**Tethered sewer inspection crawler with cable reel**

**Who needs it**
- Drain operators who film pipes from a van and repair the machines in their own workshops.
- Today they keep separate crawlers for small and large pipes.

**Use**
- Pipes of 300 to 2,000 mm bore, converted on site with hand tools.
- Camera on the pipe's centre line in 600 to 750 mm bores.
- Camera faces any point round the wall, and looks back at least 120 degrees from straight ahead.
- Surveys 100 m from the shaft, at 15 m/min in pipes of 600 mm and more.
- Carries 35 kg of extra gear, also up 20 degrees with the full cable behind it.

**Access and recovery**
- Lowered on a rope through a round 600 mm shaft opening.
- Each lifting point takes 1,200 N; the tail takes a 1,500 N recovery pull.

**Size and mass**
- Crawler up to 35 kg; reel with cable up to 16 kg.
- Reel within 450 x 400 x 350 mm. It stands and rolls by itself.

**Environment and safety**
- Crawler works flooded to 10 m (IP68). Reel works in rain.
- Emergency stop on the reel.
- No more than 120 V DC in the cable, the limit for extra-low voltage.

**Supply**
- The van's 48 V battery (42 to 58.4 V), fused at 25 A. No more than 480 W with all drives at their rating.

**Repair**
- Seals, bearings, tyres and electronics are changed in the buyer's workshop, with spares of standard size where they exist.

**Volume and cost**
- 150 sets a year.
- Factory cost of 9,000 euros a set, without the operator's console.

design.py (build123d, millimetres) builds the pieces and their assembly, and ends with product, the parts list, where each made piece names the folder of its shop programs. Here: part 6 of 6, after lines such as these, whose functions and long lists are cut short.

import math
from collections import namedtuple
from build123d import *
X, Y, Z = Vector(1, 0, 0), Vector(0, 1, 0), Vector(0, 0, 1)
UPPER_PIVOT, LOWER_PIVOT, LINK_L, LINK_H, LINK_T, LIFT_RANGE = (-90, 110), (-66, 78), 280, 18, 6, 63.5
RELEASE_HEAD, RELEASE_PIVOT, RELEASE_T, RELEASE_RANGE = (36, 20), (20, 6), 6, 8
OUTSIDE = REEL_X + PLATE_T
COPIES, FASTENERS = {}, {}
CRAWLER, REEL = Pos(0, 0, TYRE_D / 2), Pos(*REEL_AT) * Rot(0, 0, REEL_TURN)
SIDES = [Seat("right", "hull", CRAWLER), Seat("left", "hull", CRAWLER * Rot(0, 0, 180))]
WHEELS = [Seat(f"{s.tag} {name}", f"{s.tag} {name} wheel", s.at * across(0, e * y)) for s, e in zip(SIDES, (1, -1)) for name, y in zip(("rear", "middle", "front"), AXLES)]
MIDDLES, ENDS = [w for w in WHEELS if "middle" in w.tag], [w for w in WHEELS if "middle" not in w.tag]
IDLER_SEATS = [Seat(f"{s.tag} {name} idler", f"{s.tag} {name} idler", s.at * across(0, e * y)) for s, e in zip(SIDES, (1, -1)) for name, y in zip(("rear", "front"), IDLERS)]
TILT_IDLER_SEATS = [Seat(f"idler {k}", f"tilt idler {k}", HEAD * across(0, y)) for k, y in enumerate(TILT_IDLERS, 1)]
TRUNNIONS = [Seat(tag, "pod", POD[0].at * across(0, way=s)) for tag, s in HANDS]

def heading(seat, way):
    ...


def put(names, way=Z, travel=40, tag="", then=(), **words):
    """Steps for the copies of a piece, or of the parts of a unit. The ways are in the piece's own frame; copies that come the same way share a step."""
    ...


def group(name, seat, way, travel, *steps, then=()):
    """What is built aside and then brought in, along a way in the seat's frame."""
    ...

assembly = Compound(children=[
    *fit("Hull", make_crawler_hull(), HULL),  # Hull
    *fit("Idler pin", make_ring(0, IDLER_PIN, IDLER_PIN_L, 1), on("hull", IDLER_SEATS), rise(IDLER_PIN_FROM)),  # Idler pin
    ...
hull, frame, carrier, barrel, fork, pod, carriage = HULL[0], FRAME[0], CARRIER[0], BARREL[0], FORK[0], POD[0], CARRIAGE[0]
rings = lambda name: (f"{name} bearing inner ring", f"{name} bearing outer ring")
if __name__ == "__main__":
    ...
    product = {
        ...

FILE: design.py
        "order": [step for steps in (
            put("Hull"), put("Idler pin"), put("Step-down converter", Z, 2, then=[Y * 100]), put("Camera converter", Z, 2, then=[Y * 100]), put("Converter screw"),
            *[group(f"{s.tag} axle", s, Z, 70, put("Middle axle" if s in MIDDLES else "End axle", tag=s.tag), put("Gear key", tag=s.tag), put("Axle gear", -Z, 50, s.tag),
                    put(rings("Hull"), -Z, 40, s.tag), put(rings("Cover"), Z, 40, s.tag), put("Bevel key", tag=s.tag)) for s in WHEELS],
            put("Bevel wheel", -Z, 17.5, then=[Y * 100]), put("Axle circlip", -Z, 4, then=[Y * 100]),
            *[group(f"{s.tag} drive", s, -Y, 7, put("Motor bracket", tag=s.tag),
                    group(f"{s.tag} pinion", s, -Y, 40, put("Bevel pinion", tag=s.tag), put(rings("Front pinion"), tag=s.tag), put(rings("Rear pinion"), tag=s.tag)),
                    group(f"{s.tag} gear motor", s, -Y, 40, put("Motor flange", tag=s.tag), put(("Drive motor", "Drive motor shaft"), -Z, 40, s.tag), put("Motor screw", tag=s.tag), put("Motor key", Z, 3, s.tag, [X * 40])),
                    put("Flange screw", travel=140, tag=s.tag), then=[Z * 100]) for s in SIDES],
            put("Bracket screw"),
            *[group(s.tag, s, Z, 40, put("Idler gear", tag=s.tag), put(("Idler bearing cup", "Idler bearing needles"), tag=s.tag)) for s in IDLER_SEATS],
            put("Chamber O-ring", travel=50), put("Side cover", travel=50), put("Cover screw", travel=50), put("Axle seal"),
            *[group(f"{s.tag} sleeve", s, Z, 45, put("Seal sleeve", tag=s.tag), put("Sleeve O-ring", Z, 10, s.tag)) for s in WHEELS],
            *[group(f"{s.tag} tray", s, Z, 50, put("Board tray", tag=s.tag), put("Clinch standoff", -Z, 15, s.tag)) for s in SIDES],
            put("Guard spacer"), put("Gear guard"), put("Tray screw", travel=50), *[put("Drive board", tag=s.tag) + put("Board screw", tag=s.tag) for s in SIDES],
            group("tail", hull, -Y, 30, put("Tail plate"), put("Tail O-ring"), put("Tail socket"), put("Fill valve")), put("Tail screw"), put("Eye bolt"),
            put("Lid O-ring"),
            group("lid", hull, Z, 40, put("Lid"), put("Lift base O-ring"),
                  group("lift base", hull, Z, 20, put("Lift base"), put("Base bush"), put(("Rear lamp", "Rear lamp lens")), put("Lift socket", tag="base")),
                  put("Lift base screw"), put("Board spacer"), put("Head board"), put("Head board screw"), put("Sensor module"), put("Sensor screw"),
                  put("Modem", tag="hull"), put("Modem screw", tag="hull"), put("Rubber pad", -Z)),
            put("Lid screw"), put("Rear housing O-ring", travel=70), group("rear housing", hull, Z, 70, put("Rear housing"), put("Rear camera")), put("Rear housing screw", travel=60),
            group("carrier", hull, Z, 140, put("Carrier"), put("Carrier bush"), put("Lift socket", tag="carrier"), put("Duct plug"), put("Head fill valve"), put("Barrel O-ring"),
                  group("head", hull, Y, 30,
                        put("Barrel"), put(rings("Rear roll"), -Z), put(rings("Front roll")), put("Roll seal"), put("Home switch", -Z),
                        # The slip ring's tail is led out to the left arm as the spindle goes on, and the pod's as the face goes on; all is plugged to the fork board before the covers close
                        group("fork", barrel, Z, 70, put("Fork"), put("Tilt idler pin"), put("Tilt home switch"), put(("Head motor", "Head motor shaft"), -Z, 80, "tilt"), put("Tilt motor screw"), put("Tilt pinion"),
                              put("Fork board washer"), put("Fork board"), put("Fork board screw"), put("Spindle O-ring"),
                              group("spindle", barrel, -Z, 40, put("Spindle"), put(("Head slip ring", "Head slip ring stem"), -Z)), put("Spindle screw", travel=70),
                              group("pod", pod, Y, 60, put("Pod"), put("Tilt home magnet", -Z)),
                              *[group(f"{s.tag} trunnion", s, Z, 30, put(name), put(rings("Tilt"), -Z, 25, s.tag), put("Trunnion O-ring", -Z, 20, s.tag), put("Pod seat O-ring", -Z, 20, s.tag)) for s, name in zip(TRUNNIONS, ("Tilt gear", "Trunnion"))],
                              put("Trunnion set screw"), put("Pod sealing washer"), put("Pod sealing screw"), put("Pod O-ring"),
                              group("face", pod, Y, 60, put("Face plate"), put("Window", -Z), put("LED optic"), put("LED board", -Z), put("Zoom camera", -Z), put("Camera screw", travel=60)), put("Face screw"),
                              *[put("Tilt idler", tag=s.tag) for s in TILT_IDLER_SEATS], put("Fork O-ring"), group("gear cover", fork, X, 40, put("Gear cover"), put("Tilt stop pin", -Z)), put("Fork cover"), put("Fork cover screw")),
                        group("roll motor", barrel, -Z, 60, put("Roll motor plate"), put(("Head motor", "Head motor shaft"), -Z, 20, "roll"), put("Roll motor screw"), put("Roll pinion")), put("Roll plate screw"),
                        put("Roll key", Z, 3, then=[-X * 30]), group("roll gear", barrel, -Z, 30, put("Roll gear"), put("Home magnet")), put("Spindle circlip", -Z),
                        put("Junction standoff"), put("Junction board", travel=20), put("Junction screw")),
                  put("Sealing washer", travel=60), put("Barrel screw", travel=70), put("Lamp housing O-ring", travel=170), put("Lamp housing", travel=170), put("Lamp housing screw", travel=170), put("Lamp plate O-ring", travel=150),
                  group("lamp plate", hull, Y, 150, put("Lamp plate"), put(("Front lamp", "Front lamp lens"))), put("Lamp plate screw", travel=150)),
            put("Lift lead plug", travel=15), put("Lift lead angled plug", travel=15),
            [{"put": ["Gas spring tube-1", "Gas spring rod-1", "Gas spring lever-1"], "from": [0, 0, 1], "travel": 80}], put("Pivot pin", travel=130), put("Spring spacer", travel=60),
            [{"put": [c.name], "from": [s, 0, 0], "travel": 50} for name in ("Lower link", "Upper link") for c, s in zip(COPIES[name], (1, -1))],
            put("Lower pin nut"), put("Upper pin nut"), put("Arm cover"), put("Arm cover screw"), put("Lifting lug"), put("Lug screw"),
            put("Wheel key", travel=110),
            *[group(f"{s.tag} small wheel", s, Z, 30, put("Small rim", tag=s.tag), put("Small tyre", tag=s.tag)) for s in WHEELS],
            put("Wheel cap"), put("Axle screw"), put("Wheel spacer"),
            *[group(f"{s.tag} large wheel", s, Z, 60, put("Inner rim half", tag=s.tag), put("Large tyre", Z, 80, s.tag), put("Rim half", Z, 50, s.tag), put("Tyre valve", Z, 8, s.tag, [X * 0.1]), put("Rim bolt", tag=s.tag), put("Rim nut", tag=s.tag)) for s in ENDS],
            put("Hub bolt", travel=120),
            group("reel", frame, -Y, 60,
                  put("Right plate"), put("Screw bush", tag="right"), put("Base bar", -Z), put("Guide rod", -Z), put("Frame screw", tag="right"), put("Cable clip", tag="right"), put("Clip screw", tag="right"),
                  [{"put": [c.name], "from": heading(frame, -X), "travel": 2 * OUTSIDE} for c in sorted(COPIES["Castor nut"] + COPIES["Shield nut"] + COPIES["Guard nut"] + COPIES["Anchor nut"], key=lambda c: -(REEL.inverse() * c.at).position.X)],
                  put("Shield", -Z), put("Shield screw"), put("Strip brush", -Z), put("Brush screw"),
                  group("traverse", frame, -X, 270, put("Carriage"), put(("Reversing screw", "Screw follower"), -Z, 170), put("Lying roller", -X), put("Roller pin", travel=80),
                        put("Pinch spring", -Z, 12, then=[Y * 50]), group("pinch", carriage, -Z, 4, put("Pinch arm"), put("Pinch roller", -Y, 20), put("Pinch roller pin"), then=[Y * 50]), put("Pinch arm pin"),
                        put("Counter insert"), put("Keeper roller", -X), put("Keeper pin"), group("measuring wheel", carriage, Y, 70, put("Measuring wheel"), put("Pole ring")), put("Counter axle", -Z), put("Counter"), put("Counter nut"),
                        put("Cord clip", tag="carriage"), put("Cord clip bolt"), put("Cord clip nut"),
                        put("Post insert"), put("Upright roller", -Y), put("Roller post", travel=60), put("Post screw", travel=70)),
                  group("drum", frame, -X, 270, put("Drum core"), put("Drum disc"), put("Drum stub"), put("Drive stub"), put("Drum screw", travel=90), put("Drum gland"), put("Tether clamp screw", travel=25),
                        put("Tether", in_place="wound"), put("Tether clamp"), put("Tether clamp nut")),
                  group("left plate", frame, -X, 140, put("Left plate"), put("Screw bush", tag="left"), put("Cable clip", tag="left"), put("Clip screw", tag="left"), put("Cord clip", tag="plate"), put("Cord clip screw"), put("Power gland"), put("Signal gland"),
                        put("Step-up converter"), put("Step-up screw"), put("Stop relay"), put("Relay screw")), put("Frame screw", tag="left"),
                  put("Top panel"), put("Drum guard", Y, 270), put("Guard washer"), put("Guard screw"), put("Anchor eye"), put("Panel screw"), put("Slip ring gland"),
                  [{"put": [c.name], "path": [heading(c, Z * 10), *[heading(frame, m) for m in ([(0, 82 - (REEL.inverse() * c.at).position.Y, 0), Z * 80] if k > 3 else [-Z * 35, -Y * 120])]]} for k, c in enumerate(COPIES["Panel nut"])],
                  put(rings("Drum"), travel=50), put("Bearing housing", travel=50), put("Housing screw"),
                  group("reel motor", frame, X, 180, put("Reel motor plate"), put(("Reel motor", "Reel motor shaft"), -Z), put("Reel motor screw"), put("Motor key", tag="reel")), put("Motor plate screw"),
                  put("Drum key"), put("Lay pulley"), put("Screw pulley", -Z), put("Screw pulley set screw", travel=30), put("Drum pulley"), put("Drum pulley set screw", travel=15), put("Motor pulley", -Z), put("Motor pulley set screw", travel=15),
                  put("Lay belt", in_place="wound"), put("Drum belt", in_place="wound"),  # each belt goes on with its pulleys
                  put("Board standoff"), put("Drive board", tag="reel"), put("Board screw", tag="reel"), put("Modem", tag="reel"), put("Modem screw", tag="reel"),
                  put("Bracket standoff"), put("Slip ring bracket"), put("Ring bracket screw"), put(("Reel slip ring", "Reel slip ring rotor")), put("Slip ring screw"), put("Box gasket", -Z), put("Belt cover gasket", travel=70),
                  group("side box", frame, -X, 70, put("Side box"), put(("Stop button", "Stop button head")), put("Stop button nut", -Z, 20), put("Stop button contacts", -Z, 10),
                        put("Fuse holder"), put("Fuse holder nut", Z, 42), put("Supply socket"), put("Supply socket nut", Z, 28)),
                  group("belt cover", frame, X, 70, put("Belt cover"), put("Console socket"), put("Socket nut", Z, 28)), put("Box screw", travel=70),
                  put("Crank clip"), put("Crank clip screw"), put("Hand crank", -Z), put(("Brake castor plate", "Brake castor fork", "Brake castor wheel", "Brake castor pedal"), -Z), put("Castor screw", travel=70)),
            put("Tail plug", travel=20),
        ) for step in steps],
        "show": [
            {"light": True, "seconds": 0.3},
            {"move": {"roll": 400, "reel stays": 400, "drum": 250}, "seconds": 2},
            {"move": {"release lever": RELEASE_RANGE}, "seconds": 0.3},
            {"move": {"lift": LIFT_RANGE}, "seconds": 1.2},
            {"move": {"release lever": 0}, "seconds": 0.3},
            {"move": {"head tilt": 90}, "seconds": 0.8},
            {"move": {"head roll": 360}, "seconds": 1.8, "steady": True},
            {"move": {"head tilt": 0}, "seconds": 0.6},
        ],
        "carries": [{"on": ["Lid-1"], "newtons": 350}],
        "spec": {"grams": 42000, "volts": 48, "watts": 480, "loads": [{"on": "Eye bolt-1", "newtons": 1500, "way": [0, -1, 0]}, {"on": "Lifting lug-1", "newtons": 1200, "way": [0, 0, 1]}]},  # the mass is an estimate: crawler 30 kg, reel with tether 12 kg; the power is that of all drives at their rating
    }
